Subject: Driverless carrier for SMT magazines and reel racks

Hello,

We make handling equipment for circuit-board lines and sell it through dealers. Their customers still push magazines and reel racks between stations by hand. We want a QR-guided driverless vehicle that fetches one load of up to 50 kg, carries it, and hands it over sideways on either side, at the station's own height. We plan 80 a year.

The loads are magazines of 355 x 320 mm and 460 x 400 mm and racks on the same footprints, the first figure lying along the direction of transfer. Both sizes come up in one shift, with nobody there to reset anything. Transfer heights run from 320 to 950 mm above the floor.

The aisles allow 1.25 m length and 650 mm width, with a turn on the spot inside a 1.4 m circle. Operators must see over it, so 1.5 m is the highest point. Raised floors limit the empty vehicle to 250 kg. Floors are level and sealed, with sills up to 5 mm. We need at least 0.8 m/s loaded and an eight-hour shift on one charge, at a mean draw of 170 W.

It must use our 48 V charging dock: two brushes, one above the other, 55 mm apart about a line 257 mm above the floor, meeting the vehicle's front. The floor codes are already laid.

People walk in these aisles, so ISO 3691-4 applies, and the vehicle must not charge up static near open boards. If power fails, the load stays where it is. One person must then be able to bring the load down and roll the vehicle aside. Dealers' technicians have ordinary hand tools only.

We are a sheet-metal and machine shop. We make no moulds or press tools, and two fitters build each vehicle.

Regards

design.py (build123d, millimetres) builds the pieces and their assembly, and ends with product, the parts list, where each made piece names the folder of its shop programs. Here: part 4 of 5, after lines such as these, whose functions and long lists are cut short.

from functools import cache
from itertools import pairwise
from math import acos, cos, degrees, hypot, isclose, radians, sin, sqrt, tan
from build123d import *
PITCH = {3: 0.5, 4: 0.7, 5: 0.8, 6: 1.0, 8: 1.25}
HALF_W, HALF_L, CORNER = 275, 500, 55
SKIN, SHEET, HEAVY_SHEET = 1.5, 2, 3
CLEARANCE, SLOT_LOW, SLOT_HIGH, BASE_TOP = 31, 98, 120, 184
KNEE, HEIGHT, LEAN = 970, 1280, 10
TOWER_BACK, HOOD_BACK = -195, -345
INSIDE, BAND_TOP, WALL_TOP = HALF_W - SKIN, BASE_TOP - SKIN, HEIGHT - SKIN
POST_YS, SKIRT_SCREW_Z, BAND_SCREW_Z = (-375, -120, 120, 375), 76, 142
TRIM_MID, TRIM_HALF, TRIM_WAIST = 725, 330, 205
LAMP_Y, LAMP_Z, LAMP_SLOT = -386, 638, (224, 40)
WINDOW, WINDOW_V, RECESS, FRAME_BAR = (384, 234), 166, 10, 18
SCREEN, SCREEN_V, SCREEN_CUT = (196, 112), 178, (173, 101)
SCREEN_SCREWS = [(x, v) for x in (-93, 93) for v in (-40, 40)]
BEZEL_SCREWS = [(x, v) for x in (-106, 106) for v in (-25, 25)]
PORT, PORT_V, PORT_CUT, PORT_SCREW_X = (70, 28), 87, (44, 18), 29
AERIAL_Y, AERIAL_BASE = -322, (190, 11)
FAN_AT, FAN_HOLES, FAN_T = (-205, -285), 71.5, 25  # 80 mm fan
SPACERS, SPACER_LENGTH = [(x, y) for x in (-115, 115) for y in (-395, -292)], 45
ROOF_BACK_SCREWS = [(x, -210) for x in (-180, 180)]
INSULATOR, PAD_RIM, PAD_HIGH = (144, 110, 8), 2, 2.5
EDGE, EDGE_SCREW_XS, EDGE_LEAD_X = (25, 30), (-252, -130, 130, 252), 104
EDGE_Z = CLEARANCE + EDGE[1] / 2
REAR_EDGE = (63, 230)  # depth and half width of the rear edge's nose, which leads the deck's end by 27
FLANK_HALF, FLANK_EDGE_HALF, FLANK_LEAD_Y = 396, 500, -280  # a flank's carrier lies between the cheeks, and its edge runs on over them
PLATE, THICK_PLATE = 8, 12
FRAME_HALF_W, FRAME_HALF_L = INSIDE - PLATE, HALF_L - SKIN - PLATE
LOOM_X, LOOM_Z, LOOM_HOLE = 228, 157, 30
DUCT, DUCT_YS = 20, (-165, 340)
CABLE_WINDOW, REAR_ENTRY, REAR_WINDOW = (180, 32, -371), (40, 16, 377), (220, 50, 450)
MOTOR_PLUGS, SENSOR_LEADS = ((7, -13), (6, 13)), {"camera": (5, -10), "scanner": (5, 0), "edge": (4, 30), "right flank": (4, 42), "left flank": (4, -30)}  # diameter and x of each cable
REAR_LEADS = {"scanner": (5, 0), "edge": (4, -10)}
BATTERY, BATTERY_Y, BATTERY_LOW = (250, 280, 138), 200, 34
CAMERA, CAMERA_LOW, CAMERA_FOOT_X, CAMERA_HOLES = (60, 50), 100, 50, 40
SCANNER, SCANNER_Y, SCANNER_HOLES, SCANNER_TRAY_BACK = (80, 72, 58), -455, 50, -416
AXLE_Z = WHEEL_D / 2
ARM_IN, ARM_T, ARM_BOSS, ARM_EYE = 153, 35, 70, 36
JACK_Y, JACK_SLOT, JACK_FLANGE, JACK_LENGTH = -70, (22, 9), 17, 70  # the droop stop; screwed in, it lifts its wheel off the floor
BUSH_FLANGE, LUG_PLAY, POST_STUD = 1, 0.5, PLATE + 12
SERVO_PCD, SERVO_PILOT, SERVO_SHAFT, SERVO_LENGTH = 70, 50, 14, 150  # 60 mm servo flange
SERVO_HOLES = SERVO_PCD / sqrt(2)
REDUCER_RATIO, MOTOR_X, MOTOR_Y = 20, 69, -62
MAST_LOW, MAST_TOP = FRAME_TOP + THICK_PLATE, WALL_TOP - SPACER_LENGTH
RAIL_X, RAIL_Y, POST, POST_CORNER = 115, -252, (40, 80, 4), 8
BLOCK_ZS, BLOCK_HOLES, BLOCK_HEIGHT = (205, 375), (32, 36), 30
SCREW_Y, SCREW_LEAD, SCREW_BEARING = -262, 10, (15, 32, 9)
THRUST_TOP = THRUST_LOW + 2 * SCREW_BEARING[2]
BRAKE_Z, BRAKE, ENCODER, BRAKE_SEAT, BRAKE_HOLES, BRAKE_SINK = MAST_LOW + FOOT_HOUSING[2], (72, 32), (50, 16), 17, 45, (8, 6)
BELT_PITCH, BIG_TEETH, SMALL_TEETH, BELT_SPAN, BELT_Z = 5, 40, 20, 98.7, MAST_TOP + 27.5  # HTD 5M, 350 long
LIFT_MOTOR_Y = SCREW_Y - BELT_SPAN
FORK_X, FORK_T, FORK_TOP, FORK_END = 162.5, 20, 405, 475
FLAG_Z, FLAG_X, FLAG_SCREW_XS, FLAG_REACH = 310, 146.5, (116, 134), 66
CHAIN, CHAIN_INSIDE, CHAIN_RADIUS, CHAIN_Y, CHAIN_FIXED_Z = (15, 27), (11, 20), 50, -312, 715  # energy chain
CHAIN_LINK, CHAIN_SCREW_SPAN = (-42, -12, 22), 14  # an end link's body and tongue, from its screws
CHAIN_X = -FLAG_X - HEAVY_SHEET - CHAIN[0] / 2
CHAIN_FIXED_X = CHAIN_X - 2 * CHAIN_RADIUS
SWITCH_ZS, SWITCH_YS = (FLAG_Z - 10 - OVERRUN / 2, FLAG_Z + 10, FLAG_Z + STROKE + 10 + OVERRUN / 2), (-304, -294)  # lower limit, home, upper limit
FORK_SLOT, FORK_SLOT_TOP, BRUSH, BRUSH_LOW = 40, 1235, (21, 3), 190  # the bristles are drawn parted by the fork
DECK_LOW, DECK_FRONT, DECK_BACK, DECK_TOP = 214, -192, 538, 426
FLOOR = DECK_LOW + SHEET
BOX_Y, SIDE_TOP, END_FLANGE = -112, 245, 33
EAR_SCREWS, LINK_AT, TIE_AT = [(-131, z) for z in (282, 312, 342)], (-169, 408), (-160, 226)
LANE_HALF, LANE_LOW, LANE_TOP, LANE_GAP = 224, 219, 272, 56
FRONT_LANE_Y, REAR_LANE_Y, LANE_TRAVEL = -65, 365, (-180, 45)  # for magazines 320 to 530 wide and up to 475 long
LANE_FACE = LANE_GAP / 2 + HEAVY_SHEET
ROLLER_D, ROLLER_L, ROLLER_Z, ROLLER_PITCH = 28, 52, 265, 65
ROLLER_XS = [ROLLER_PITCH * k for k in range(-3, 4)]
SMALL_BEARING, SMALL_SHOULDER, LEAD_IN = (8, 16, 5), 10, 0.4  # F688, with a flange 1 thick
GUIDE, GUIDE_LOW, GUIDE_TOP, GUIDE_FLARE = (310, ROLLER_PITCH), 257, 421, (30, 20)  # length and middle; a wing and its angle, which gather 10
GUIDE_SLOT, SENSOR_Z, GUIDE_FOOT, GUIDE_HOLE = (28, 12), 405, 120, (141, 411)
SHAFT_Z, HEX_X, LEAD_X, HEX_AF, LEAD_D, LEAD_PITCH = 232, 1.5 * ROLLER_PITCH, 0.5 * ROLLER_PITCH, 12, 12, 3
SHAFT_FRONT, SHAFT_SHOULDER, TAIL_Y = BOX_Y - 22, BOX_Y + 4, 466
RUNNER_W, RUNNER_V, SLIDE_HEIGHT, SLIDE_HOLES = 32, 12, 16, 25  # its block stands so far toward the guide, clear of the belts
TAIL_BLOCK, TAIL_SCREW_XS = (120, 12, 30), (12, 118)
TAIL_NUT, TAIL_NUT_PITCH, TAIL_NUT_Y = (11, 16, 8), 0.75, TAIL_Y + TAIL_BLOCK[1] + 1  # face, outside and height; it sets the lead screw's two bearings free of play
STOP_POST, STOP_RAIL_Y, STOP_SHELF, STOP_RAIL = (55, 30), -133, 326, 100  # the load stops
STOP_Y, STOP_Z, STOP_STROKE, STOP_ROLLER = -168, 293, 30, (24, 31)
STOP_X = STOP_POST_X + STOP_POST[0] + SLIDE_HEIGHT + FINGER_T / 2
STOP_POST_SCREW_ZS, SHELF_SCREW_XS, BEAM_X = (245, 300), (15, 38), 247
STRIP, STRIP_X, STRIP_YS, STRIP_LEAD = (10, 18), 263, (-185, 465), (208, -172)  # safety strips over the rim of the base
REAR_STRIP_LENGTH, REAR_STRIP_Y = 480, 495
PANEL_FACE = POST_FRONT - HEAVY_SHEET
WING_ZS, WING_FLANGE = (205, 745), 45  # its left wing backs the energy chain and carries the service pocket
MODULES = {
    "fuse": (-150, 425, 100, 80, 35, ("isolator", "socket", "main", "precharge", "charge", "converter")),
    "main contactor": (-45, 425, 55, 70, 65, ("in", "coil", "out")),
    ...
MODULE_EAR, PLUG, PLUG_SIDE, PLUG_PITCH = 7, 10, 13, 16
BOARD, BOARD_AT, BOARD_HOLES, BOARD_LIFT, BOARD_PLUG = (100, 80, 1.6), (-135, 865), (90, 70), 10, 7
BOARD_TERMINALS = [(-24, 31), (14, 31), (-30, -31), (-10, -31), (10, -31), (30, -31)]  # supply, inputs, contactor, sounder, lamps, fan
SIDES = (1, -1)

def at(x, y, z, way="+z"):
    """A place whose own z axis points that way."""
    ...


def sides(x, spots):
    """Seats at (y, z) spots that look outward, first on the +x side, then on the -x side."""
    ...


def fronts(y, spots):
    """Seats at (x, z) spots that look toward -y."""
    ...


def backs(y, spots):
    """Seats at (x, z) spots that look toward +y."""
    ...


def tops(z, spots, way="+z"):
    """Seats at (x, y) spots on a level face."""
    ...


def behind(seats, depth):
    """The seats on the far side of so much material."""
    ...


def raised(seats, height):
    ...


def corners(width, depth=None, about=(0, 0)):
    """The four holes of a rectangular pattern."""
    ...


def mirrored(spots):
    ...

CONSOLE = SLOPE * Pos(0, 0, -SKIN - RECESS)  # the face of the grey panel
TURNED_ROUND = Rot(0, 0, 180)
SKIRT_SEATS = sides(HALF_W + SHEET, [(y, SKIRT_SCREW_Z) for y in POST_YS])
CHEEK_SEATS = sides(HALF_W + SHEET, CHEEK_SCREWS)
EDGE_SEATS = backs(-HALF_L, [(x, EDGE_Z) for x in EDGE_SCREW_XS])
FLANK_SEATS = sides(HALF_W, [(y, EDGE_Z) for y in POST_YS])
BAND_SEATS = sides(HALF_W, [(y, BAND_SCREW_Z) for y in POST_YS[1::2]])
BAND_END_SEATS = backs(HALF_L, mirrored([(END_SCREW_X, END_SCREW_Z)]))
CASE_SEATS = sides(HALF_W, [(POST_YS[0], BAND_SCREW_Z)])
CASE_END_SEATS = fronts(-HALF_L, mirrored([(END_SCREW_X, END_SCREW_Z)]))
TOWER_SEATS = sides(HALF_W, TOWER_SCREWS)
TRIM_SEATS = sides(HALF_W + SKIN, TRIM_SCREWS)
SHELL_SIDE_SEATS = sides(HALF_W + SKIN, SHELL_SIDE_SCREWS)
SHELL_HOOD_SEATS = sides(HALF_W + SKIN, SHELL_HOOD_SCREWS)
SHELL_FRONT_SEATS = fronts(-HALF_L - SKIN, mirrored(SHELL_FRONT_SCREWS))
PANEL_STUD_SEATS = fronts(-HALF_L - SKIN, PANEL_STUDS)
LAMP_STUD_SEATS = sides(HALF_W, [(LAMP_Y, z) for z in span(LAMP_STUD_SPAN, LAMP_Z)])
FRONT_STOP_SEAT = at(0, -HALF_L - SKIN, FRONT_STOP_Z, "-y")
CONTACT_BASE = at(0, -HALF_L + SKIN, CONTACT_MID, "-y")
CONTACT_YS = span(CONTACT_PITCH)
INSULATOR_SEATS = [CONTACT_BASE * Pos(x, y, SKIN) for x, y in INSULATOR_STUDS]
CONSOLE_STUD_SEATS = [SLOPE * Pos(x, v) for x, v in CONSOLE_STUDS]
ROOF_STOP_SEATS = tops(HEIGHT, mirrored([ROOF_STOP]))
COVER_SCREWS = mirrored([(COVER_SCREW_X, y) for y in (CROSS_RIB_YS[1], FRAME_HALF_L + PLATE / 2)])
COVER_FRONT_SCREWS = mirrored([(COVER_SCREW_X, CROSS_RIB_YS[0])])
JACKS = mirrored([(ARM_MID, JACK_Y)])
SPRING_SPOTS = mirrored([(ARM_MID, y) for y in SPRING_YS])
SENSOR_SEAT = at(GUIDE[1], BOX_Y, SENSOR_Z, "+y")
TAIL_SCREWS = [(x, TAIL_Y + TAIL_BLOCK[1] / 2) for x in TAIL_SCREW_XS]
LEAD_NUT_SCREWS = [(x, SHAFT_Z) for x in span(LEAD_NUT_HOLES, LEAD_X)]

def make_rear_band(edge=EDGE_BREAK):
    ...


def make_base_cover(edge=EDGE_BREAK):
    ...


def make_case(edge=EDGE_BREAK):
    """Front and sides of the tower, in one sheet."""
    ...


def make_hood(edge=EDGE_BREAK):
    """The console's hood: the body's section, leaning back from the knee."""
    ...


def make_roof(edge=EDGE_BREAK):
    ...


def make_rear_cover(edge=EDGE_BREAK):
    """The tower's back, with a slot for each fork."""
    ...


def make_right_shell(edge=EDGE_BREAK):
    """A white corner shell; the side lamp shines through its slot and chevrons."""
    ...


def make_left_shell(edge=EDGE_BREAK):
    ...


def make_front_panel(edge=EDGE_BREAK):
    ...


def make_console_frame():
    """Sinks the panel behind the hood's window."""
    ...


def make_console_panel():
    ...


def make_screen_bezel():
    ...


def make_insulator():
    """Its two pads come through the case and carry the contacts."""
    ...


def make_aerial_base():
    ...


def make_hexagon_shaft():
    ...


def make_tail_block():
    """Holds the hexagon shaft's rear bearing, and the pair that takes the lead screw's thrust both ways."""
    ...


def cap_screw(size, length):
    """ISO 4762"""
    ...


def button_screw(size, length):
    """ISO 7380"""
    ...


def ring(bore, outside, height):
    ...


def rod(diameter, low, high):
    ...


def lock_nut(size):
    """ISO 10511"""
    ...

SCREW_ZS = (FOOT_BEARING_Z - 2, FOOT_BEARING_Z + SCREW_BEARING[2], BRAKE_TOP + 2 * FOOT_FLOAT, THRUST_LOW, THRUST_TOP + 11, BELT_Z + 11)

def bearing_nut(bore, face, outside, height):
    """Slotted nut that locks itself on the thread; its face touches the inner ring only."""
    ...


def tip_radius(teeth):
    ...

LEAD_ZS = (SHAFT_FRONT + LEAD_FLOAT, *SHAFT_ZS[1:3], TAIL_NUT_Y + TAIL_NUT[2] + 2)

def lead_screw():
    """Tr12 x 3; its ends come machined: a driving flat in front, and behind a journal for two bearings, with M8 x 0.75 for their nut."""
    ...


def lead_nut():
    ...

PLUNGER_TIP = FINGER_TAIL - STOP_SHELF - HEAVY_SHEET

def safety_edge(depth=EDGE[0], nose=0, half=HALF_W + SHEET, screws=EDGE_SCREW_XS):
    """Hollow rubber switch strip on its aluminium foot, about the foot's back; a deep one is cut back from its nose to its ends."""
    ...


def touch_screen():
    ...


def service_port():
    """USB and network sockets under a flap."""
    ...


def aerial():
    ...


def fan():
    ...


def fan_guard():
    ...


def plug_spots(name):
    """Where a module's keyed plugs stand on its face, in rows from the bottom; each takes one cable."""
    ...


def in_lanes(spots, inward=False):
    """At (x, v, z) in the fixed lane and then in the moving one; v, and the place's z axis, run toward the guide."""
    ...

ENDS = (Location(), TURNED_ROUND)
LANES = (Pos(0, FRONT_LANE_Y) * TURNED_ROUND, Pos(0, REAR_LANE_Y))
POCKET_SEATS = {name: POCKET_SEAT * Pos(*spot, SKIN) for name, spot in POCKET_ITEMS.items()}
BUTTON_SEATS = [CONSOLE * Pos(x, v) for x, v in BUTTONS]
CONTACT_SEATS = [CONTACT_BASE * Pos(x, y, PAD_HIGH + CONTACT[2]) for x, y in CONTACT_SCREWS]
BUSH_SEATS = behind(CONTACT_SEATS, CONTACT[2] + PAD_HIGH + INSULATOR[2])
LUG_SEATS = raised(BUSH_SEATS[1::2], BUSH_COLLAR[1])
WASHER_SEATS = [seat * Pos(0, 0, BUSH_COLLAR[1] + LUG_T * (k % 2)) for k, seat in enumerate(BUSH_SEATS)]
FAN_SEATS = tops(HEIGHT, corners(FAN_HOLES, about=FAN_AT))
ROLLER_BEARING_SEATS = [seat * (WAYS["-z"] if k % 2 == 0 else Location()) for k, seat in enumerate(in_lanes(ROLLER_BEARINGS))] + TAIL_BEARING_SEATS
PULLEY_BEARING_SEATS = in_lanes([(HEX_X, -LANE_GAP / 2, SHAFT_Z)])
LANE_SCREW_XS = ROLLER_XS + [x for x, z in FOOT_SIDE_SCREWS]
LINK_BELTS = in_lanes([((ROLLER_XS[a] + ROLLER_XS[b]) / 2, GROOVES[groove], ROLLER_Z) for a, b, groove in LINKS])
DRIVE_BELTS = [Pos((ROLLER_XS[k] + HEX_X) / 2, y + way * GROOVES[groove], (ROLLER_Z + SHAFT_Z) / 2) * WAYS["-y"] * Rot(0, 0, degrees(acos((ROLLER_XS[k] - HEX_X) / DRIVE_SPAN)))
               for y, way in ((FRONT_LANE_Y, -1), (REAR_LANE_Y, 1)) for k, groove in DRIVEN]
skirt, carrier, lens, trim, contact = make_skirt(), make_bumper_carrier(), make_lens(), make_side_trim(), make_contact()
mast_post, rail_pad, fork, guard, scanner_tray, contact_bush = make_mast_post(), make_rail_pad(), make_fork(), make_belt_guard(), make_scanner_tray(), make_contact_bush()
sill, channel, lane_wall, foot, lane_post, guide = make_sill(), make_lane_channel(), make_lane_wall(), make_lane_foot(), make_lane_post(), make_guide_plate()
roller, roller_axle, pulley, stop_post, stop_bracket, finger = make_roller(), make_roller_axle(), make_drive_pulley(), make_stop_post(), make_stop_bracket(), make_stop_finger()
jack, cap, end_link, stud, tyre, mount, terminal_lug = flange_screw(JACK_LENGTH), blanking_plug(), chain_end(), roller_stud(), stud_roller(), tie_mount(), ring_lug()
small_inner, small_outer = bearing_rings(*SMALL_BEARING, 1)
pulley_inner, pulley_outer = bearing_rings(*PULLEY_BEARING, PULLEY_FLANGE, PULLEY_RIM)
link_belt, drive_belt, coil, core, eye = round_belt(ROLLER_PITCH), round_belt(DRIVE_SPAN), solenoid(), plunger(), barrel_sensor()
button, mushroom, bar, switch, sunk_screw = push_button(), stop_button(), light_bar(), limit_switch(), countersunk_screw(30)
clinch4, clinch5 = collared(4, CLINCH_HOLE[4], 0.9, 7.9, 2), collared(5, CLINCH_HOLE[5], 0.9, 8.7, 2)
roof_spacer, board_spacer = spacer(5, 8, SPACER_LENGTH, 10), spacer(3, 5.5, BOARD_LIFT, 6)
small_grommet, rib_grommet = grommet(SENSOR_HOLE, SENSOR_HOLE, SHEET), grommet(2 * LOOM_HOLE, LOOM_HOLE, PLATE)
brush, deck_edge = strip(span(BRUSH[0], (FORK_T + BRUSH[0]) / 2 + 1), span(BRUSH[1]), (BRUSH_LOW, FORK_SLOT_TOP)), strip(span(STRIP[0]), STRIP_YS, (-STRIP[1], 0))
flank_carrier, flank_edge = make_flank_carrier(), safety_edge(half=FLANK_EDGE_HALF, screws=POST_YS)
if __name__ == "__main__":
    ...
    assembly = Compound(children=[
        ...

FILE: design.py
        *[Pos(GUIDE[1], 0) * lane * Pos(0, LANE_FACE) * guide for lane in LANES],  # Guide plate
        *[seat * roller for seat in in_lanes([(x, 0, ROLLER_Z) for x in ROLLER_XS])],  # Roller
        *[seat * roller_axle for seat in in_lanes([(x, 0, ROLLER_Z) for x in ROLLER_XS])],  # Roller axle
        *[seat * small_inner for seat in ROLLER_BEARING_SEATS],  # Small bearing inner
        *[seat * small_outer for seat in ROLLER_BEARING_SEATS],  # Small bearing outer
        *[seat * button_screw(4, 12) for seat in in_lanes([(x, -LANE_FACE, ROLLER_Z) for x in LANE_SCREW_XS], True)],  # Channel screw
        *[seat * button_screw(4, 12) for seat in in_lanes([(x, LANE_FACE + HEAVY_SHEET * (abs(x - GUIDE[1]) < GUIDE_FOOT), ROLLER_Z) for x in LANE_SCREW_XS])],  # Lane wall screw
        *[seat * pulley for seat in in_lanes([(HEX_X, 0, SHAFT_Z)])],  # Drive pulley
        *[seat * pulley_inner for seat in PULLEY_BEARING_SEATS],  # Pulley bearing inner
        *[seat * pulley_outer for seat in PULLEY_BEARING_SEATS],  # Pulley bearing outer
        *[seat * link_belt for seat in LINK_BELTS],  # Link belt
        *[seat * drive_belt for seat in DRIVE_BELTS],  # Drive belt
        at(HEX_X, 0, SHAFT_Z, "+y") * make_hexagon_shaft(),  # Hexagon shaft-1
        at(LEAD_X, 0, SHAFT_Z, "+y") * lead_screw(),  # Lead screw-1
        at(LEAD_X, REAR_LANE_Y - LANE_FACE, SHAFT_Z, "-y") * lead_nut(),  # Lead nut-1
        *[seat * clinch4 for seat in backs(REAR_LANE_Y - LANE_GAP / 2, LEAD_NUT_SCREWS)],  # Lane clinch nut
        *[seat * cap_screw(4, 12) for seat in fronts(REAR_LANE_Y - LANE_FACE - 6, LEAD_NUT_SCREWS)],  # Lead nut screw
        Pos(0, TAIL_Y, FLOOR) * make_tail_block(),  # Tail block-1
        *[seat * cap_screw(5, 35) for seat in tops(FLOOR + TAIL_BLOCK[2], TAIL_SCREWS)],  # Tail screw
        at(LEAD_X, TAIL_NUT_Y, SHAFT_Z, "+y") * bearing_nut(SMALL_BEARING[0], *TAIL_NUT),  # Tail nut-1
        *[seat * small_grommet for seat in tops(FLOOR, mirrored([STRIP_LEAD]))],  # Deck grommet
        # Base covers and bumpers
        *[end * skirt for end in ENDS],  # Skirt
        *[end * seat * clinch4 for end in ENDS for seat in behind(CHEEK_SEATS, SHEET + SKIN)],  # Skirt clinch nut
        *[seat * button_screw(5, 12) for seat in SKIRT_SEATS],  # Skirt screw
        *[end * carrier for end in ENDS],  # Bumper carrier
        Pos(0, -HALF_L - SHEET, EDGE_Z) * safety_edge(),  # Safety edge-1
        TURNED_ROUND * Pos(0, -HALF_L - SHEET, EDGE_Z) * safety_edge(*REAR_EDGE),  # Rear safety edge-1
        *[end * seat * button_screw(4, 8) for end in ENDS for seat in EDGE_SEATS],  # Safety edge screw
        *[end * flank_carrier for end in ENDS],  # Flank carrier
        *[Pos(s * (HALF_W + SHEET), 0, EDGE_Z) * Rot(0, 0, s * 90) * flank_edge for s in SIDES],  # Flank edge
        *[seat * button_screw(4, 8) for seat in behind(FLANK_SEATS, 0)],  # Flank edge screw
        *[end * seat * button_screw(4, 8) for end in ENDS for seat in CHEEK_SEATS],  # Bumper screw
        make_rear_band(),  # Rear band-1
        *[seat * button_screw(5, 10) for seat in BAND_SEATS + BAND_END_SEATS],  # Band screw
        Pos(0, 0, BAND_TOP) * make_base_cover(),  # Base cover-1
        *[seat * button_screw(5, 10) for seat in tops(BASE_TOP, COVER_SCREWS) + tops(BASE_TOP + SKIN, COVER_FRONT_SCREWS)],  # Cover screw
        *[seat * cap for seat in tops(BASE_TOP, JACKS) + tops(HEIGHT + AERIAL_BASE[1], [(0, SCREW_Y)])],  # Blanking plug
        # Tower
        make_rear_cover(),  # Rear cover-1
        *[seat * clinch5 for seat in behind(TOWER_SEATS, 2 * SKIN) + behind(tops(WALL_TOP, ROOF_BACK_SCREWS), SKIN)],  # Cover clinch nut
        *[seat * clinch4 for seat in behind(TRIM_SEATS, 3 * SKIN)],  # Trim clinch nut
        *[Pos(s * FORK_X, TOWER_BACK - SKIN - BRUSH[1] / 2) * end * brush for s in SIDES for end in ENDS],  # Brush strip
        make_case(),  # Case-1
        make_hood(),  # Hood-1
        *[seat * clinch4 for seat in behind(SHELL_SIDE_SEATS + SHELL_FRONT_SEATS + SHELL_HOOD_SEATS, 2 * SKIN)],  # Shell clinch nut
        *[seat * button_screw(5, 10) for seat in CASE_SEATS + CASE_END_SEATS],  # Case screw
        *[seat * button_screw(5, 6) for seat in TOWER_SEATS],  # Tower screw
        make_right_shell(),  # Right shell-1
        make_left_shell(),  # Left shell-1
        *[seat * lens for seat in behind(sides(HALF_W, [(LAMP_Y, LAMP_Z)]), 0)],  # Lens
        *[seat * button_screw(4, 6) for seat in SHELL_SIDE_SEATS + SHELL_HOOD_SEATS + SHELL_FRONT_SEATS],  # Shell screw
        *[Pos(x, 0, TRIM_MID) * trim for x in (HALF_W, -HALF_W - SKIN)],  # Side trim
        *[seat * button_screw(4, 8) for seat in TRIM_SEATS],  # Trim screw
        at(0, -HALF_L, 0, "-y") * make_front_panel(),  # Front panel-1
        *[seat * rod(4, 0, 10) for seat in behind(PANEL_STUD_SEATS, 0)],  # Panel stud
        *[seat * bar for seat in behind(sides(HALF_W, [(LAMP_Y, LAMP_Z)]), SKIN)],  # Light bar
        *[seat * rod(4, 0, 15) for seat in behind(LAMP_STUD_SEATS + INSULATOR_SEATS, 0)],  # Case stud
        *[seat * lock_nut(4) for seat in behind(PANEL_STUD_SEATS, 2 * SKIN) + behind(INSULATOR_SEATS, SKIN + INSULATOR[2]) + behind(LAMP_STUD_SEATS, SKIN + 6)],  # Case nut
        CONTACT_BASE * make_insulator(),  # Insulator-1
        *[CONTACT_BASE * Pos(0, y, PAD_HIGH) * contact for y in CONTACT_YS],  # Contact
        *[seat * sunk_screw for seat in CONTACT_SEATS],  # Contact screw
        *[seat * contact_bush for seat in BUSH_SEATS],  # Contact bush
        *[seat * terminal_lug for seat in LUG_SEATS],  # Ring lug
        *[seat * ring(5.3, 10, 0.5) for seat in WASHER_SEATS],  # Spring washer
        *[seat * lock_nut(5) for seat in raised(WASHER_SEATS, 0.5)],  # Terminal nut
        # Console and roof
        CONSOLE * make_console_frame(),  # Console frame-1
        CONSOLE * make_console_panel(),  # Console panel-1
        *[seat * rod(4, 0, 20) for seat in behind(CONSOLE_STUD_SEATS, 0)],  # Console stud
        *[seat * lock_nut(4) for seat in behind(CONSOLE_STUD_SEATS, SKIN + RECESS + SHEET)],  # Console nut
        CONSOLE * Pos(0, SCREEN_V) * make_screen_bezel(),  # Screen bezel-1
        *[CONSOLE * at(x, SCREEN_V + v, -SHEET, "-z") * button_screw(4, 8) for x, v in BEZEL_SCREWS],  # Bezel screw
        CONSOLE * Pos(0, SCREEN_V) * touch_screen(),  # Touch screen-1
        CONSOLE * Pos(0, PORT_V) * service_port(),  # Service port-1
        *[CONSOLE * at(x, v, -SHEET, "-z") * button_screw(3, 6) for x, v in [(x, SCREEN_V + v) for x, v in SCREEN_SCREWS] + mirrored([(PORT_SCREW_X, PORT_V)])],  # Screen screw
        *[seat * button for seat in BUTTON_SEATS],  # Green button
        *[seat * mushroom for seat in [FRONT_STOP_SEAT] + ROOF_STOP_SEATS],  # Stop button
        *[seat * ring(22, 30, 6) for seat in behind(BUTTON_SEATS, SHEET) + behind([FRONT_STOP_SEAT], 2 * SKIN) + behind(ROOF_STOP_SEATS, SKIN)],  # Ring nut
        *[seat * roof_spacer for seat in tops(MAST_TOP, SPACERS)],  # Roof spacer
        Pos(0, 0, WALL_TOP) * make_roof(),  # Roof-1
        *[seat * button_screw(5, 8) for seat in tops(HEIGHT, SPACERS + ROOF_BACK_SCREWS)],  # Roof screw
        Pos(0, AERIAL_Y, HEIGHT) * make_aerial_base(),  # Aerial base-1
        Pos(0, AERIAL_Y, HEIGHT + AERIAL_BASE[1]) * aerial(),  # Aerial-1
        Pos(*FAN_AT, WALL_TOP) * fan(),  # Fan-1
        Pos(*FAN_AT, WALL_TOP - FAN_T) * fan_guard(),  # Fan guard-1
        *[seat * button_screw(4, 35) for seat in FAN_SEATS],  # Fan screw
        *[seat * lock_nut(4) for seat in behind(FAN_SEATS, SKIN + FAN_T + SHEET)],  # Fan nut
    ])

    DARK, WHITE, BLUE, BLACK = "#56575b paint", "#d3d3d8 paint", "#389fe3 paint", "#1c1c1e paint"
    S235, DC01, ALUMINIUM, STAINLESS, FREE_STEEL = "mild steel S235", "steel DC01", "aluminium 6061-T6", "stainless steel 304", "free-cutting steel 11SMnPb30"
    UP, DOWN, RIGHT, LEFT, FRONT, BACK = [0, 0, 1], [0, 0, -1], [1, 0, 0], [-1, 0, 0], [0, -1, 0], [0, 1, 0]
    OUT_OF_HOOD, INTO_HOOD = [0, -cos(radians(LEAN)), sin(radians(LEAN))], [0, cos(radians(LEAN)), -sin(radians(LEAN))]
    HANDS = (("right", 1, RIGHT, LEFT), ("left", -1, LEFT, RIGHT))

    def lot(name, count, k=0):
        """The names of the k-th lot of so many copies."""
        return [f"{name}-{k * count + n + 1}" for n in range(count)]

    def one(*names, k=0):
        return [f"{name}-{k + 1}" for name in names]

    def made(material, finish, *names, **more):
        return {name: {"folder": name.lower().replace(" ", "_"), "material": material, "finish": finish, **more} for name in names}

    def standard(size, *names, **more):
        return {name: {"bought": size, **more} for name in names}

    def unit(name, finish, grams, material="steel", **more):
        return {"bought": name, "finish": finish, "grams": grams, "material": material, **more}

    def thread(size, start, end, male=False, pitch=None):
        return {"male": male, "d": size, "pitch": pitch or PITCH[size], "from": list(start), "to": list(end)}

    def tapped(size, seats, depth):
        return [thread(size, seat.position, (seat * Pos(0, 0, -depth)).position) for seat in seats]

    def put(names, way=None, travel=40, **more):
        return {"put": names, **({"from": way, "travel": travel} if way else {}), **more}

    def from_both_sides(name, count, travel=20, inside=False):
        return [put(lot(name, count, k), inward if inside else outward, travel) for k, (hand, s, outward, inward) in enumerate(HANDS)]

    def joined(kind, names, to):
        return [[name, to, kind] for name in names]

    def hinge(name, on, point, axis, **more):
        return {"name": name, "type": "hinge", "on": on, "moves": name, "at": list(point), "axis": axis, **more}

    def slide(name, on, point, axis, travel):
        return {"name": name, "type": "slide", "on": on, "moves": name, "at": list(point), "axis": axis, "range": list(travel)}

    def drive_unit(k, hand, outward, inward):
        arm = f"{hand.title()} swing arm-1"
        return {"group": f"{hand} drive unit", "steps": [
            put([arm]), put([f"Pivot bush-{2 * k + 1}"], outward), put([f"Pivot bush-{2 * k + 2}"], inward),
            *[put(one("Hub bearing inner", "Hub bearing outer", k=2 * k + n), inward, 50) for n in (0, 1)],
            put(one("Axle", k=k), outward, 90), put(one("Axle nut", k=k), inward, 50), put(one("Wheel key", k=k), BACK, 15), put(one("Drive key", k=k), BACK, 10),
            put(one("Reducer", "Reducer output", "Reducer input", k=k), inward, 50), put(lot("Reducer screw", 4, k), outward, 45),
            put(one("Servo motor", "Servo rotor", k=k), FRONT), put(lot("Motor screw", 4, k), FRONT, 20),
            put(one("Drive wheel", k=k), outward, 50), put(one("Wheel washer", k=k), outward, 10), put(one("Wheel screw", k=k), outward, 20)]}

    def roller_unit(k):
        inner, outer = (BACK, FRONT) if k < len(ROLLER_XS) else (FRONT, BACK)
        return {"group": f"roller {k + 1}", "steps": [
            put(one("Roller", k=k)), put(one("Small bearing inner", "Small bearing outer", k=2 * k), inner, 10),
            put(one("Roller axle", k=k), outer, 60), put(one("Small bearing inner", "Small bearing outer", k=2 * k + 1), outer, 10)]}

    def lane_unit(k, name, channel, feet, inner, outer):
        return {"group": name, "steps": [
            put([channel]), put(one("Pulley bearing inner", "Pulley bearing outer", k=k), outer, 10),
            put(feet, outer, 70), *[put([f"@roller {7 * k + n + 1}"], outer, 70) for n in range(7)], put(lot("Channel screw", 11, k), inner, 15),
            put(one("Drive pulley", k=k), outer, 70), put(lot("Link belt", 5, k) + lot("Drive belt", 2, k), in_place="wound"),
            put(one("Lane wall", k=k), outer, 10), put(one("Guide plate", k=k), outer, 10), put(lot("Lane wall screw", 11, k), outer, 15)]}

    def stop_unit(k, hand, outward):
        return {"group": f"{hand} stop", "steps": [
            put(one("Stop post", k=k)), put(one("Stop rail", k=k), outward), put(lot("Stop rail screw", 3, k), outward, 20), put(one("Stop block", k=k), UP, 70),
            put(one("Stop finger", k=k), outward), put(lot("Stop block screw", 4, k), outward, 25), put(one("Stop stud", "Stop roller", k=k), BACK, 20),
            put([f"@{hand} shelf"], UP, 50), put(lot("Shelf screw", 2, k), UP, 20), put(one("Finger screw", k=k), DOWN, 35)]}

    def shelf_unit(k, hand):
        return {"group": f"{hand} shelf", "steps": [
            put(one("Stop bracket", k=k)), put(one("Solenoid", "Plunger", k=k), UP, 50), put(one("Solenoid nut", k=k), DOWN), put(one("Stop sensor", k=k), DOWN, 45), put(one("Thin nut", k=k), UP)]}

    def bumper(k, name, edge, outward, inward):
        return {"group": name, "steps": [put(one("Bumper carrier", k=k)), put([edge], outward), put(lot("Safety edge screw", 4, k), inward, 12)]}

    SERVO = "servo motor 48 V 400 W 3000 rpm, 60 mm flange, with 2 N m brake and absolute encoder"
    REDUCER = "right-angle planetary reducer 20:1, size 60, hollow output"
    CASTER = "swivel caster 75 x 30, crowned polyurethane tread, 150 kg"
    GEARMOTOR = "brushless gear motor 24 V 40 W 170 rpm, right-angle, with Hall sensors and hollow output"
    SOLENOID = "tubular push solenoid 24 V 20 W, stroke 30, with return spring"
    SCREW_BRAKE = "spring-applied brake 24 V 4 N m with encoder, keyed bore 17"
    STUD_ROLLER, SMALL_BLOCK = "ball-bearing stud roller 24 x 31, polyurethane tyre, M8", "linear guide ball block MGN15H"
    BALL_SCREW, LEAD_SCREW = "ball screw SFU2010 with nut, ends machined", "lead screw Tr12x3 with bronze flange nut, ends machined"
    THRUST_BEARING, FLANGED_BEARING, THIN_BEARING = "angular-contact ball bearing 7002 2RS", "flanged ball bearing F688 2RS", "flanged ball bearing F6703 2RS"
    MOTOR_INLET = at(0, MOTOR_Y, MOTOR_X - ARM_IN, "+y")
    FRONT_ROLLERS, REAR_ROLLERS = [f"front roller {n + 1}" for n in range(7)], [f"rear roller {n + 1}" for n in range(7)]
    ROLLERS = FRONT_ROLLERS + REAR_ROLLERS
    TAIL_OUTERS = lot("Small bearing outer", len(ROLLER_BEARING_SEATS))[2 * len(ROLLERS):]

    def cable(d, finish, *legs):
        """Each leg is a body and the corners that the cable takes on it; every corner is rounded."""
        through = []
        for body, *points in legs:
            points = [Vector(p) for p in points]
            ways = [(b - a).normalized() for a, b in pairwise(points)]
            rooms = [(b - a).length * (0.95 if k in (0, len(ways) - 1) else 0.48) for k, (a, b) in enumerate(pairwise(points))]
            through.append([body, points[0], ways[0]])
            for corner, (into, out), room in zip(points[1:], pairwise(ways), pairwise(rooms)):
                reach = min(4 * d * tan(radians(into.get_angle(out) / 2)) + d, *room)
                through += [[body, corner - into * reach, into], [body, corner + out * reach, out]]
            through.append([body, points[-1], ways[-1]])
        return {"d": d, "finish": finish, "through": [[body, [round(v, 1) for v in point], [round(v, 3) for v in way]] for body, point, way in through]}

    def plug(name, which, lane):
        """From a module's plug straight out to y = lane."""
        x, z, width, height, depth, plugs = MODULES[name]
        dx, dz = plug_spots(name)[which]
        return [(x + dx, (BOX_Y - SHEET if name == "deck driver" else PANEL_FACE) - depth - PLUG, z + dz), (x + dx, lane, z + dz)]

    def terminal(k, lane):
        x, z = BOARD_AT[0] + BOARD_TERMINALS[k][0], BOARD_AT[1] + BOARD_TERMINALS[k][1]
        return [(x, PANEL_FACE - BOARD_LIFT - BOARD[2] - BOARD_PLUG, z), (x, lane, z)]

    def lead(d, finish, start, *corners_and_end, body="chassis"):
        """A cable on one body, from one plug by way of some corners into another."""
        *way, end = corners_and_end
        return cable(d, finish, [body, *start, *way, *reversed(end)])

    def stem(place, *depths):
        """Out of the back of what sits at a place."""
        return [tuple((place * Pos(0, 0, -depth)).position) for depth in depths]

    def riser(x, z):
        """Down the front of the tower and through the grommet that grips it in the chassis plate's window."""
        return [(x, NEAR, 300), (x, CABLE_WINDOW[2], 215), (x, CABLE_WINDOW[2], z)]

    def down_to(name, finish, start, z, *corners_and_end):
        d, x = SENSOR_LEADS[name]
        return lead(d, finish, start, *riser(x, z), *corners_and_end)

    def to_rear(name, z, *corners_and_end):
        """Down the tower, along the duct outside the left wheel, and through the rear grommet."""
        (d, x), duct = REAR_LEADS[name], DUCT - FRAME_HALF_W - 4.5
        return lead(d, SAFETY, plug("safety relay", f"rear {name}", MID), (-110, MID, 330), (-110, MID, z), (duct, MID, z), (duct, REAR_ENTRY[2] + 14, z), (x, REAR_ENTRY[2], z), *corners_and_end)

    def in_chain(finish, start, side, which):
        """One of the pair that lies side by side in the energy chain, and then runs over the fork into the deck."""
        y, x, over = CHAIN_Y + side * 4, -FORK_X + side * 4, FORK_TOP + 18
        return cable(6.5, finish, ["chassis", *start, (-225, NEAR, WING_ZS[1] + 45), (CHAIN_FIXED_X, y, WING_ZS[1] + 45), (CHAIN_FIXED_X, y, CHAIN_FIXED_Z + CHAIN_LINK[0])],
                     ["lift", (CHAIN_X, y, FLAG_Z + CHAIN_LINK[0]), (CHAIN_X, y, over), (x, -240, over), (x, IN_BOX + 10, over), (-105, IN_BOX, over), *reversed(plug("deck driver", which, IN_BOX))])

    POWER, SIGNAL, SAFETY, RED = "orange rubber", "grey rubber", "yellow rubber", "red rubber"
    CLOSE, NEAR, MID, FAR, IN_BOX = -432, -445, -455, -470, -180
    SERVO_CABLES = [(d, finish, which, x) for (d, x), finish, which in zip(MOTOR_PLUGS, (POWER, "green rubber"), ("motor", "encoder"))]
    CAMERA_PLUG_Z, SCANNER_PLUG_Z, SCANNER_PLUG_Y, STRIP_Z = CAMERA_LOW + CAMERA[1] - 10, SLOT_LOW - HEAVY_SHEET - 36, SCANNER_Y + SCANNER[1] / 2 + 10, DECK_LOW - 14
    ISOLATOR_LEADS = [stem(POCKET_SEATS["isolator"] * Pos(up, 0), 45 + SKIN, 100) for up in (-10, 10)]
    BRAKE_LEADS = [[(x, SCREW_Y - BRAKE[0] / 2 - 8, BRAKE_Z + BRAKE[1] / 2 + 4), (x, -345, BRAKE_Z + BRAKE[1] / 2 + 4), (4 * x, CLOSE, 290)] for x in (-10, 10)]

    # 48 V rail: from the battery and its 40 A fuse (2 x 6 mm2) through the isolator in the service pocket to the fuse block. Its branches:
    #   30 A (2 x 2.5 mm2) through the main contactor to the bus block and its three servo drives, 12 A each and 36 A peak; the lift runs only while the wheels stand;
    #   3 A to the bus block's 22 ohm resistor, which keeps the drives charged, so that the contactor closes without inrush; its chopper takes what braking gives above 58 V;
    #   25 A through the charge contactor to the charging plates, 20 A; 25 A straight to the charge socket, which wakes a flat battery or runs the vehicle without one;
    #   10 A to the converter, which gives the 24 V rail, 10 A: controller 1.5 A with screen and camera, output board 1 A, safety relay 7 A with brakes, scanners and deck.
    # Each servo has a power and brake cable and an encoder cable to its drive; the drives hang on the controller's CAN bus.
    # The safety relay reads, in two channels, the stop buttons, both scanners, all four edges, the deck's strips and the main contactor's mirror contact.
    #   One cable to each drive carries its safe torque off and its brake's 24 V. A stop ramps down, then takes both away, with the screw's brake,
    #   the main contactor and the deck's motor supply; the load stops rise. A stop button holds everything; a pressed edge or strip bars only the way toward it.
    #   The release key opens the wheels' brakes alone, with the drives held off, so that the vehicle can be pushed.
    # The scanners' fields reach 0.9 m beyond the bumpers' noses at 1 m/s, over the vehicle's full width. Turning on the spot, measured at the corners, and docking with the fields cut short, it creeps at 0.15 m/s and stands within 17 mm of an edge's touch.
    # The screw's brake holds the deck by itself (4 N m against 1.3). It also closes when its encoder and the motor's differ by a quarter turn: a belt that slips or breaks.
    # Camera, lift switches, screen, buttons, service port and aerial go to the controller; side lamps, sounder, fan and the charge contactor's coil to the output board.
    # Two chain cables go to the deck driver, one with both its 24 V and the strips' loop, one with CAN; it serves both gear motors, both solenoids and the deck's sensors.
    #   Its logic supply stays on in a stop, and it stores the lane's count.
    # Controller, safety relay, output board and charge contactor face the service windows, through which the casing's leads are plugged in.
    cables = [
        lead(12, RED, [(-70, BATTERY_Y - BATTERY[1] / 2 - 14, LOOM_Z), (-70, -110, LOOM_Z)], (15 - LOOM_X, -110, LOOM_Z), (15 - LOOM_X, ISOLATOR_LEADS[0][1][1], LOOM_Z), (*ISOLATOR_LEADS[0][1][:2], LOOM_Z), ISOLATOR_LEADS[0]),
        lead(12, RED, ISOLATOR_LEADS[1], (ISOLATOR_LEADS[1][1][0], FAR, 345), plug("fuse", "isolator", FAR)),
        lead(8, RED, stem(POCKET_SEATS["charge socket"], 30, 70), (-167, NEAR, 330), plug("fuse", "socket", NEAR)),
        lead(8, RED, plug("fuse", "main", NEAR), plug("main contactor", "in", NEAR)),
        lead(8, RED, plug("main contactor", "out", NEAR), plug("bus block", "in", NEAR)),
        lead(4, RED, plug("fuse", "precharge", MID), plug("bus block", "precharge", MID)),
        lead(8, RED, plug("fuse", "charge", FAR), plug("charge contactor", "in", FAR)),
        lead(6, RED, plug("fuse", "converter", MID), plug("converter", "in", MID)),
        *[lead(8, RED, plug("bus block", axis, NEAR), plug(f"{axis} drive", "supply", NEAR)) for axis in ("right", "lift", "left")],
        *[lead(5, finish, plug("charge contactor", "out", NEAR), (110, NEAR, 340), (90, NEAR, seat.position.Z), [tuple((seat * Pos(x, 0, 3.5 + lift)).position) for x, lift in ((22, 0), (65, 6))])
          for finish, seat in zip(("black rubber", RED), LUG_SEATS)],  # the two cores of one plug
        *[cable(d, finish, ["chassis", *plug(f"{hand} drive", which, NEAR), *riser(s * MOTOR_X + x, AXLE_Z), (s * MOTOR_X + x, -300, AXLE_Z)],
                [f"{hand} arm", (s * MOTOR_X + x, MOTOR_Y - SERVO_LENGTH - 15, AXLE_Z), (s * MOTOR_X + x, MOTOR_Y - SERVO_LENGTH, AXLE_Z)])
          for hand, s, *_ in HANDS for d, finish, which, x in SERVO_CABLES],
        *[lead(d, finish, plug("lift drive", which, CLOSE), (x, CLOSE, 1020), [(x, LIFT_MOTOR_Y, MAST_TOP - SERVO_LENGTH), (x, LIFT_MOTOR_Y, 1050)]) for d, finish, which, x in SERVO_CABLES],
        *[lead(5, SAFETY, plug("safety relay", f"{axis} drive", CLOSE), plug(f"{axis} drive", "safety", CLOSE)) for axis in ("right", "lift", "left")],
        lead(4, SAFETY, BRAKE_LEADS[0], plug("safety relay", "brake", CLOSE)),
        lead(4, "green rubber", BRAKE_LEADS[1], plug("controller", "screw encoder", CLOSE)),
        lead(4, SAFETY, stem(POCKET_SEATS["release key"], 42, 75), (-162, MID, 300), plug("safety relay", "release key", MID)),
        lead(4, SIGNAL, plug("controller", "drives", CLOSE), plug("right drive", "bus in", CLOSE)),
        *[lead(4, SIGNAL, plug(a, "bus out", CLOSE), plug(b, "bus in", CLOSE)) for a, b in pairwise(("right drive", "lift drive", "left drive"))],
        lead(4, RED, plug("converter", "controller", CLOSE), plug("controller", "supply", CLOSE)),
        lead(5, RED, plug("converter", "relay", CLOSE), plug("safety relay", "supply", CLOSE)),
        lead(4, RED, plug("converter", "board", CLOSE), terminal(0, CLOSE)),
        lead(4, SIGNAL, plug("controller", "board", CLOSE), terminal(1, CLOSE)),
        lead(4, SAFETY, plug("safety relay", "contactor", NEAR), plug("main contactor", "coil", NEAR)),
        lead(4, SAFETY, plug("safety relay", "controller", NEAR), plug("controller", "relay", NEAR)),
        lead(4, SIGNAL, terminal(2, MID), plug("charge contactor", "coil", MID)),
        lead(4, SIGNAL, terminal(3, CLOSE), plug("sounder", "in", CLOSE)),
        *[lead(4, SIGNAL, terminal(4, CLOSE), (s * 200, CLOSE, 920), [(s * (INSIDE - 14), LAMP_Y, 920), (s * 200, LAMP_Y, 920)]) for s in SIDES],
        lead(4, SIGNAL, terminal(5, CLOSE), (-190, -410, 1040), (-190, -360, 1100), [(-190, FAN_AT[1] - 40, WALL_TOP - 15), (-190, -360, WALL_TOP - 15)]),
        down_to("camera", SIGNAL, plug("controller", "camera", NEAR), 90, (SENSOR_LEADS["camera"][1], -120, 90), (0, -105, CAMERA_PLUG_Z), [(0, -44, CAMERA_PLUG_Z), (0, -70, CAMERA_PLUG_Z)]),
        down_to("scanner", SAFETY, plug("safety relay", "scanner", NEAR), SCANNER_PLUG_Z, [(0, SCANNER_PLUG_Y, SCANNER_PLUG_Z)]),
        down_to("edge", SAFETY, plug("safety relay", "edge", NEAR), EDGE_Z, [(EDGE_LEAD_X, -HALF_L - SHEET, EDGE_Z), (EDGE_LEAD_X, -400, EDGE_Z)]),
        *[down_to(f"{hand} flank", SAFETY, plug("safety relay", f"{hand} flank", NEAR), 95, (SENSOR_LEADS[f"{hand} flank"][1], FLANK_LEAD_Y, 95), (s * 215, FLANK_LEAD_Y, 95),
                  [(s * (HALF_W + SHEET), FLANK_LEAD_Y, EDGE_Z), (s * 215, FLANK_LEAD_Y, EDGE_Z)]) for hand, s, *_ in HANDS],
        to_rear("scanner", LOOM_Z + 3, [(0, -SCANNER_PLUG_Y, SCANNER_PLUG_Z), (0, REAR_ENTRY[2], SCANNER_PLUG_Z)]),
        to_rear("edge", LOOM_Z - 3, (REAR_LEADS["edge"][1], REAR_ENTRY[2], EDGE_Z), [(-EDGE_LEAD_X, HALF_L + SHEET, EDGE_Z), (-EDGE_LEAD_X, 400, EDGE_Z)]),
        lead(4, SAFETY, plug("safety relay", "front stop", CLOSE), stem(FRONT_STOP_SEAT, 42, 69.5)),
        *[lead(4, SAFETY, plug("safety relay", f"{hand} stop", CLOSE), (seat.position.X, CLOSE, 800), stem(seat, 42, 260)) for (hand, *_), seat in zip(HANDS, ROOF_STOP_SEATS)],
        *[lead(4, SIGNAL, plug("controller", f"button {k}", CLOSE), (seat.position.X, -400, 1000), stem(seat, 42, 64)) for k, seat in enumerate(BUTTON_SEATS, 1)],
        lead(5, SIGNAL, plug("controller", "screen", CLOSE), (70, -415, 1020), stem(CONSOLE * Pos(14, SCREEN_V - 34), 40, 60)),
        lead(4, SIGNAL, plug("controller", "port", CLOSE), stem(CONSOLE * Pos(14, PORT_V), 24, 48)),
        lead(3, "black rubber", plug("controller", "aerial", CLOSE), (175, -400, 1000), (175, AERIAL_Y, 1100), (162, AERIAL_Y, MAST_TOP + 11), [(0, AERIAL_Y, HEIGHT + AERIAL_BASE[1] - 20), (0, AERIAL_Y, MAST_TOP + 11)]),
        *[lead(4, SIGNAL, plug("controller", f"switch {k}", CLOSE), (215, CLOSE, (z + MODULES["controller"][1]) / 2), (215, -360, z), [(RAIL_X + POST[0] / 2 + 5, SWITCH_YS[0] - 7, z), (RAIL_X + POST[0] / 2 + 5, -325, z), (215, -325, z)])
          for k, z in enumerate(SWITCH_ZS, 1)],
        cable(CHAIN[0], "black plastic", ["chassis", (CHAIN_FIXED_X, CHAIN_Y, CHAIN_FIXED_Z + CHAIN_LINK[0]), (CHAIN_FIXED_X, CHAIN_Y, CHAIN_FIXED_Z + CHAIN_LINK[0] - 20)],
              ["lift", (CHAIN_X, CHAIN_Y, FLAG_Z + CHAIN_LINK[0] - 20), (CHAIN_X, CHAIN_Y, FLAG_Z + CHAIN_LINK[0])]),
        in_chain("black rubber", plug("safety relay", "deck", NEAR), -1, "supply"),
        in_chain("purple rubber", plug("controller", "deck", NEAR), 1, "bus"),
        *[lead(5, "black rubber", plug("deck driver", which, IN_BOX), (x, IN_BOX, 390), [(x, BOX_Y - SHEET - 18, SHAFT_Z + 133), (x, BOX_Y - SHEET - 18, 390)], body="lift") for which, x in (("conveyor", HEX_X), ("lane", LEAD_X))],
        lead(4, SIGNAL, plug("deck driver", "load", IN_BOX), stem(SENSOR_SEAT, 36, 68), body="lift"),
        *[lead(4, finish, plug("deck driver", f"{hand} {which}", -170), (s * 125, -165, 398), (s * 145, -148, 398), (s * 190, -148, 398), end, body="lift")
          for hand, s, *_ in HANDS for finish, which, end in (
              (RED, "stop", [(s * (STOP_X - 16), STOP_Y, 375), (s * 205, STOP_Y, 375)]),
              (SIGNAL, "sensor", [(s * STOP_X, STOP_RAIL_Y, STOP_SHELF + 36), (s * STOP_X, STOP_RAIL_Y, 385), (s * 215, STOP_RAIL_Y, 385)]),
              (SIGNAL, "beam", [(s * BEAM_X, BOX_Y - 36, LINK_AT[1]), (s * BEAM_X, -161, LINK_AT[1]), (s * 215, -161, LINK_AT[1])]),
              (SIGNAL, "link", [(s * (HALF_W - 36), *LINK_AT), (s * 212, *LINK_AT)]),
              (SAFETY, "strip", [(s * (STRIP_X - STRIP[0] / 2), STRIP_LEAD[1], STRIP_Z), (s * STRIP_LEAD[0], STRIP_LEAD[1], STRIP_Z), (s * STRIP_LEAD[0], STRIP_LEAD[1], 360)]))],
        *[cable(4, SAFETY, ["lift", (s * STRIP_X, STRIP_YS[1], STRIP_Z), (s * STRIP_X, REAR_STRIP_Y, STRIP_Z), (s * REAR_STRIP_LENGTH / 2, REAR_STRIP_Y, STRIP_Z)]) for s in SIDES],
    ]
    product = {
        "name": "SMT magazine carrier AGV",
        "yearly": 80,
        "pieces": {
            **made(S235, BLACK, "Chassis plate", threads=tapped(8, tops(PLATE, SPRING_SPOTS), PLATE)),
            **made(S235, BLACK, "Side rim", "Front rib", "Rear rib", "Cross rib", "Slot ledge", "Slot wall", "Caster pad", "Pivot lug", "Battery tray", "Battery strap", "Camera bracket", "Mast foot", "Mast post", "Rail pad", "Mast head"),
            **made("structural steel S355", "zinc steel", "Fork"),
            **made(S235, "zinc steel", "Wheel washer", "Motor plate", "Carriage bracket", "Chain bracket", "Stop bracket", "Electrical plate"),
            **made(DC01, DARK, "Skirt", "Rear band", "Base cover", "Bumper carrier", "Flank carrier", "Case", "Hood", "Roof", "Rear cover", "Deck tray", "End wall", "Box wall", "Service pocket"),
            **made(DC01, "#3c3d40 paint", "Lane channel", "Lane wall"),
            **made(DC01, WHITE, "Right shell", "Left shell"),
            **made(S235, "white paint", "Scanner tray"),
            **made(DC01, BLUE, "Front panel", "Side trim"),
            **made(DC01, "#e8c414 paint", "Belt guard"),
            **made(ALUMINIUM, "aluminium", "Right swing arm", "Left swing arm", "Foot housing", "Nut block", "Carriage plate", "Lane foot", "Lane post", "Tail block", "Stop post", "Stop finger", "Screen bezel"),
            **made("aluminium 5052-H32", "#c4c4c8 paint", "Console panel"),
            **made(STAINLESS, "stainless steel", "Sill", "Guide plate"),
            **made("stainless steel 303", "stainless steel", "Roller", "Roller axle", "Hexagon shaft"),
            **made("alloy steel 42CrMo4", "blackened steel", "Axle", "Pivot pin"),
            **made(FREE_STEEL, "blackened steel", "Thrust housing", "Thrust cap"),
            **made(FREE_STEEL, "zinc steel", "Spring post", threads=[thread(8, (0, 0, 2), (0, 0, POST_STUD), True)]),
            **made("spring steel", "blackened steel", "Spring"),
            **made("acetal (POM)", "black plastic", "Console frame", "Drive pulley"),
            **made("acetal (POM)", "#505155 plastic", "Aerial base"),
            **made("phenolic laminate", "#505155 plastic", "Insulator"),
            **made("acrylic", "#c81414 plastic", "Lens"),
            **made("copper", "#f2f2f0 silver", "Contact", "Contact bush"),
            **made("FR4", "green plastic", "Output board"),
            "Servo motor": unit(SERVO, "black paint", 1500, "aluminium"),
            "Servo rotor": unit(SERVO, "steel", 400),
            "Reducer": unit(REDUCER, "aluminium", 1400, threads=tapped(5, tops(0, corners(SERVO_HOLES)), 10) + tapped(5, [MOTOR_INLET * at(x, y, 0, "-z") for x, y in corners(SERVO_HOLES)], 12)),
            "Reducer output": unit(REDUCER, "steel", 450),
            "Reducer input": unit(REDUCER, "steel", 120),
            "Drive wheel": unit("drive wheel 150 x 40, antistatic polyurethane tread on an iron centre, keyed bore 20", "#30302e rubber", 2200, "polyurethane"),
            "Caster plate": unit(CASTER, "zinc steel", 330),
            "Caster fork": unit(CASTER, "zinc steel", 420),
            "Caster wheel": unit(CASTER, "#30302e rubber", 300, "polyurethane"),
            "Pivot bush": unit("flanged plain bush 16 x 18 x 12", "bronze", 8, "bronze"),
            "Jack screw": unit("hexagon flange screw DIN 6921 M8 x 70 with locking patch", "zinc steel", 33, threads=[thread(8, (0, 0, 0), (0, 0, -JACK_LENGTH), True)]),
            "Axle nut": unit("self-locking bearing nut M20 x 1", "blackened steel", 19, threads=[thread(20, (0, 0, 0), (0, 0, 6), pitch=1)]),
            "Wheel key": unit("parallel key DIN 6885 A 6 x 6 x 25", "steel", 7),
            "Drive key": unit("parallel key DIN 6885 A 5 x 5 x 22", "steel", 4),
            "Battery": unit("battery LiFePO4 48 V 36 Ah with 40 A fuse, protection board and thermistor", "#2455a4 plastic", 19000, "plastic"),
            "Battery pad": unit("self-adhesive EPDM foam pad 40 x 40, 6 thick, squeezed to 4", "black rubber", 2, "foam"),
            "Code camera": unit("QR code camera 24 V 4 W with ring light", "#2a2a2c paint", 250, "aluminium", threads=tapped(4, tops(CAMERA[1], corners(CAMERA_HOLES)), 8)),
            "Laser scanner": unit("safety laser scanner 24 V 4 W, PL d, field set to 185 degrees", "#d01820 plastic", 600, "plastic", threads=tapped(3, tops(0, corners(SCANNER_HOLES)), 8)),
            "Lift rail": unit("linear guide rail HGR20, 1060 long", "steel", 2340),
            "Lift block": unit("linear guide ball block HGH20CA", "steel", 300, threads=tapped(5, backs(BLOCK_HEIGHT, corners(*BLOCK_HOLES)), 6)),
            "Lane rail": unit("linear guide rail MGN15, 310 long", "stainless steel", 330),
            "Stop rail": unit("linear guide rail MGN15, 100 long", "stainless steel", 106),
            **{name: unit(SMALL_BLOCK, "stainless steel", 92, threads=tapped(3, backs(SLIDE_HEIGHT, corners(SLIDE_HOLES)), 4.8)) for name in ("Lane block", "Stop block")},
            "Stop stud": unit(STUD_ROLLER, "steel", 26, threads=[thread(8, (0, 0, 0), (0, 0, -12), True)]),
            "Stop roller": unit(STUD_ROLLER, "black rubber", 28, "polyurethane"),
            "Ball screw": unit(BALL_SCREW, "steel", 2450, threads=[thread(15, (0, 0, THRUST_TOP - 1), (0, 0, SCREW_ZS[4]), True, 1)]),
            "Ball nut": unit(BALL_SCREW, "steel", 380),
            "Fork diamond pin": unit("diamond locating pin, hardened and ground, head 7.94 x 13, shank 6 p6 x 14", "steel", 7),
            "Screw brake": unit(SCREW_BRAKE, "#2a2a2c paint", 720, threads=tapped(4, tops(0, corners(BRAKE_HOLES), "-z"), 8)),
            "Brake hub": unit(SCREW_BRAKE, "steel", 130),
            "Chain end": unit("end link with strain relief for an energy chain 11 x 20, R50", "black plastic", 10, "plastic"),
            "Bearing nut": unit("self-locking bearing nut M15 x 1", "blackened steel", 18, threads=[thread(15, (0, 0, 0), (0, 0, 8), pitch=1)]),
            "Thrust bearing inner": unit(THRUST_BEARING, "steel", 10),
            "Thrust bearing outer": unit(THRUST_BEARING, "steel", 20),
            "Small bearing inner": unit(FLANGED_BEARING, "steel", 1.5),
            "Small bearing outer": unit(FLANGED_BEARING, "steel", 3),
            "Pulley bearing inner": unit(THIN_BEARING, "steel", 1.7),
            "Pulley bearing outer": unit(THIN_BEARING, "steel", 2.7),
            "Screw pulley": unit("timing pulley HTD 5M, 40 teeth, keyed bore 12", "aluminium", 150, "aluminium", threads=[thread(4, (-6, 0, -3), (-tip_radius(BIG_TEETH), 0, -3))]),
            "Motor pulley": unit("timing pulley HTD 5M, 20 teeth, keyed bore 14", "aluminium", 32, "aluminium", threads=[thread(4, (-7, 0, -3), (-tip_radius(SMALL_TEETH), 0, -3))]),
            "Lift belt": unit("timing belt HTD 350-5M-15", "black rubber", 22, "rubber"),
            "Link belt": unit("round belt 4 mm, antistatic polyurethane, 184 long, stretched to 202", "black rubber", 3, "rubber"),
            "Drive belt": unit("round belt 4 mm, antistatic polyurethane, 150 long, stretched to 165", "black rubber", 2.5, "rubber"),
            "Buffer": unit("rubber buffer 15 x 10 with M4 stud", "black rubber", 5, "rubber", threads=[thread(4, (0, 0, 0), (0, 0, -6), True)]),
            "Lift switch": unit("inductive switch 24 V, 4 mm range", "#e0a020 plastic", 25, "plastic"),
            "Gearmotor": unit(GEARMOTOR, "#2a2a2c paint", 480, "aluminium"),
            "Gearmotor output": unit(GEARMOTOR, "steel", 45),
            "Lead screw": unit(LEAD_SCREW, "stainless steel", 445, threads=[thread(8, (0, 0, TAIL_NUT_Y - 1), (0, 0, LEAD_ZS[-1]), True, TAIL_NUT_PITCH)]),
            "Tail nut": unit("self-locking bearing nut M8 x 0.75", "blackened steel", 8, threads=[thread(8, (0, 0, 0), (0, 0, TAIL_NUT[2]), pitch=TAIL_NUT_PITCH)]),
            "Lead nut": unit(LEAD_SCREW, "bronze", 55, "bronze"),
            "Solenoid": unit(SOLENOID, "zinc steel", 290, threads=[thread(20, (0, 0, 0), (0, 0, -13), True, 1.5)]),
            "Plunger": unit(SOLENOID, "steel", 55, threads=tapped(4, [at(0, 0, PLUNGER_TIP, "-z")], 13)),
            "Overhang beam": unit("photoelectric sensor M12 24 V, background suppressed, set to 0.55 m", "black plastic", 20, "plastic", threads=[thread(12, (0, 0, 0), (0, 0, -36), True, 1)]),
            "Optical link": unit("infrared data link M12 24 V", "#8c1c1c plastic", 20, "plastic", threads=[thread(12, (0, 0, 0), (0, 0, -36), True, 1)]),
            "Load sensor": unit("photoelectric sensor M12 24 V, background suppressed, set to 0.1 m", "black plastic", 20, "plastic", threads=[thread(12, (0, 0, 0), (0, 0, -36), True, 1)]),
            "Stop sensor": unit("inductive sensor M12 24 V, 8 mm range", "stainless steel", 25, threads=[thread(12, (0, 0, 0), (0, 0, -36), True, 1)]),
            "Safety edge": unit("safety edge 30 x 25 on an aluminium foot, 554 long", "#303032 rubber", 420, "aluminium", threads=tapped(4, backs(0, [(x, 0) for x in EDGE_SCREW_XS]), 7.5)),
            "Rear safety edge": unit("foam safety bumper 30 x 63 on an aluminium foot, 554 long, ends cut back", "#303032 rubber", 560, "aluminium", threads=tapped(4, backs(0, [(x, 0) for x in EDGE_SCREW_XS]), 7.5)),
            "Flank edge": unit("safety edge 30 x 25 on an aluminium foot, 1000 long", "#303032 rubber", 760, "aluminium", threads=tapped(4, backs(0, [(y, 0) for y in POST_YS]), 7.5)),
            "Deck safety strip": unit("self-adhesive safety switch strip 10 x 18, 650 long", "#4c4d50 rubber", 85, "rubber"),
            "Rear safety strip": unit("self-adhesive safety switch strip 10 x 18, 480 long", "#4c4d50 rubber", 63, "rubber"),
            "Brush strip": unit("self-adhesive brush strip 21 x 3, 1045 long", "black plastic", 50, "nylon"),
            "Window grommet": unit("split cable entry grommet with strain relief for 9 cables, for a slot 180 x 32", "black rubber", 80, "rubber"),
            "Rib grommet": unit("rubber grommet for a slot 60 x 30", "black rubber", 6, "rubber"),
            "Rear grommet": unit("split cable entry grommet with strain relief for 2 cables, for a slot 40 x 16", "black rubber", 8, "rubber"),
            "Deck grommet": unit("rubber grommet for a hole of 12", "black rubber", 1, "rubber"),
            "Blanking plug": unit("rubber blanking plug for a hole of 20", "#505155 rubber", 2, "rubber"),
            "Cable duct": unit("self-adhesive cable duct 20 x 20, 505 long", "grey plastic", 75, "plastic"),
            "Tie mount": unit("cable tie mount with M4 thread", "black plastic", 2, "plastic", threads=tapped(4, [at(0, 0, 0, "-z")], 8)),
            "Ring lug": unit("crimp ring lug M5 for 6 mm2", "copper", 3, "copper"),
            "Fan guard": unit("finger guard for an 80 mm fan", "black plastic", 8, "plastic"),
            "Servo drive": unit("servo drive 48 V 12 A, 36 A peak, CAN, with brake output and safe torque off", "#303438 paint", 450, "aluminium"),
            "Contactor": unit("two-pole DC contactor 80 V 100 A with mirror contact, coil 24 V 4 W", "black plastic", 400, "plastic"),
            "Bus block": unit("DC bus block 80 V 100 A with precharge resistor and brake chopper, 58 V 200 W", "aluminium", 450, "aluminium"),
            "Isolator": unit("battery isolator switch 60 V 100 A with removable key", "#c0281e plastic", 200, "plastic", threads=[thread(22, (0, 0, 0), (0, 0, 14), True, 1.5)]),
            "Charge socket": unit("panel socket 22 mm, two poles 30 A, with cap", "#2455a4 plastic", 35, "plastic", threads=[thread(22, (0, 0, 0), (0, 0, -16), True, 1.5)]),
            "Release key": unit("key switch 22 mm, two channels", "black plastic", 55, "plastic", threads=[thread(22, (0, 0, 0), (0, 0, -16), True, 1.5)]),
            "Fuse block": unit("fuse block 80 V with fuses of 30, 25, 25, 10 and 3 A", "black plastic", 220, "plastic"),
            "Converter": unit("DC converter 48 V to 24 V 240 W", "aluminium", 550, "aluminium"),
            "Safety relay": unit("configurable safety relay 24 V, PL e, two-channel inputs, 8 safe outputs of 6 A", "#e8c414 plastic", 520, "plastic"),
            "Sounder": unit("sounder 24 V 2 W", "black plastic", 90, "plastic"),
            "Controller": unit("navigation controller 24 V 20 W with gyroscope, CAN and radio", "#70747a paint", 900, "aluminium"),
            "Deck driver": unit("two-axis brushless driver 24 V 5 A with CAN, separate logic supply and 12 inputs and outputs", "#303438 paint", 220, "aluminium"),
            "Board spacer": unit("hexagon spacer M3 x 10, male-female", "brass", 2, "brass", threads=[thread(3, (0, 0, 0), (0, 0, -6), True), thread(3, (0, 0, BOARD_LIFT), (0, 0, BOARD_LIFT - 7))]),
            "Roof spacer": unit("hexagon spacer M5 x 45, male-female", "zinc steel", 19, threads=[thread(5, (0, 0, 0), (0, 0, -10), True), thread(5, (0, 0, SPACER_LENGTH), (0, 0, SPACER_LENGTH - 11))]),
            "Light bar": unit("LED light bar 24 V 5 W", "white plastic", 190, "aluminium"),
            "Touch screen": unit("7 inch touch screen 24 V 6 W", "#5e5f5e plastic", 560, "plastic", threads=tapped(3, tops(0, SCREEN_SCREWS, "-z"), 5.5)),
            "Service port": unit("panel socket USB and RJ45 with flap", "#c8c8cc plastic", 40, "plastic", threads=tapped(3, tops(0, mirrored([(PORT_SCREW_X, 0)]), "-z"), 5.5)),
            "Green button": unit("lit push button 22 mm 24 V", "#3ccc48 plastic", 30, "plastic", threads=[thread(22, (0, 0, 0), (0, 0, -16), True, 1.5)]),
            "Stop button": unit("emergency stop button 22 mm, two break contacts", "#b8141c plastic", 50, "plastic", threads=[thread(22, (0, 0, 0), (0, 0, -16), True, 1.5)]),
            **{name: unit("ring nut M22 x 1.5", "black plastic", 3, "plastic", threads=[thread(22, (0, 0, 0), (0, 0, 6), pitch=1.5)]) for name in ("Ring nut", "Pocket nut")},
            "Aerial": unit("Wi-Fi puck aerial with M12 stud", "#242426 plastic", 90, "plastic", threads=[thread(12, (0, 0, 0), (0, 0, -20), True, 1)]),
            "Fan": unit("fan 80 x 25, 24 V 2 W", "black plastic", 80, "plastic"),
            # Screws in tapped holes go in with medium-strength thread locker.
            **standard("BEARING 6204", "Hub bearing inner", "Hub bearing outer"),
            **standard("BEARING 6002", "Foot bearing inner", "Foot bearing outer"),
            **standard("ISO4762 M3x12", "Lane rail screw", "Stop rail screw"),
            **standard("ISO4762 M3x20", "Lane foot screw", "Stop block screw"),
            **standard("ISO4762 M4x12", "Lead nut screw"),
            **standard("ISO4762 M4x20", "Brake screw"),
            **standard("ISO4762 M4x30", "Finger screw"),
            **standard("ISO4762 M4x40", "Gearmotor screw"),
            **standard("ISO4762 M5x16", "Motor screw", "Lift rail screw"),
            **standard("ISO4762 M5x20", "Block screw"),
            **standard("ISO4762 M5x35", "Reducer screw", "Tail screw"),
            **standard("ISO4762 M6x10", "Tray screw"),
            **standard("ISO4762 M6x12", "Strap screw", "Shelf screw"),
            **standard("ISO4762 M6x20", "Ball nut screw", "Motor plate screw"),
            **standard("ISO4762 M6x25", "Nut block screw"),
            **standard("ISO4762 M6x30", "Foot housing screw"),
            **standard("ISO4762 M6x35", "Stop post screw"),
            **standard("ISO4762 M8x20", "Mast screw"),
            **standard("ISO4762 M8x30", "Fork screw"),
            **standard("ISO7380 M3x6", "Board screw", "Screen screw"),
            **standard("ISO7380 M3x8", "Scanner screw"),
            **standard("ISO7380 M3x16", "Switch screw"),
            **standard("ISO7380 M4x6", "Module screw", "Chain screw"),
            **standard("ISO7380 M4x8", "Camera screw", "Sill screw", "Box screw", "Tie screw", "Pocket screw", "Safety edge screw", "Flank edge screw", "Bumper screw", "Bezel screw"),
            **standard("ISO7380 M4x6", "Shell screw", finish="stainless steel"),
            **standard("ISO7380 M4x8", "Trim screw", finish="stainless steel"),
            **standard("ISO7380 M4x12", "Channel screw", "Lane wall screw"),
            **standard("ISO7380 M4x35", "Fan screw"),
            **standard("ISO7380 M5x6", "Tower screw"),
            **standard("ISO7380 M5x8", "Guard screw", "Roof screw"),
            **standard("ISO7380 M5x10", "Bracket screw", "Electrical plate screw", "Band screw", "Cover screw", "Case screw", "Floor screw"),
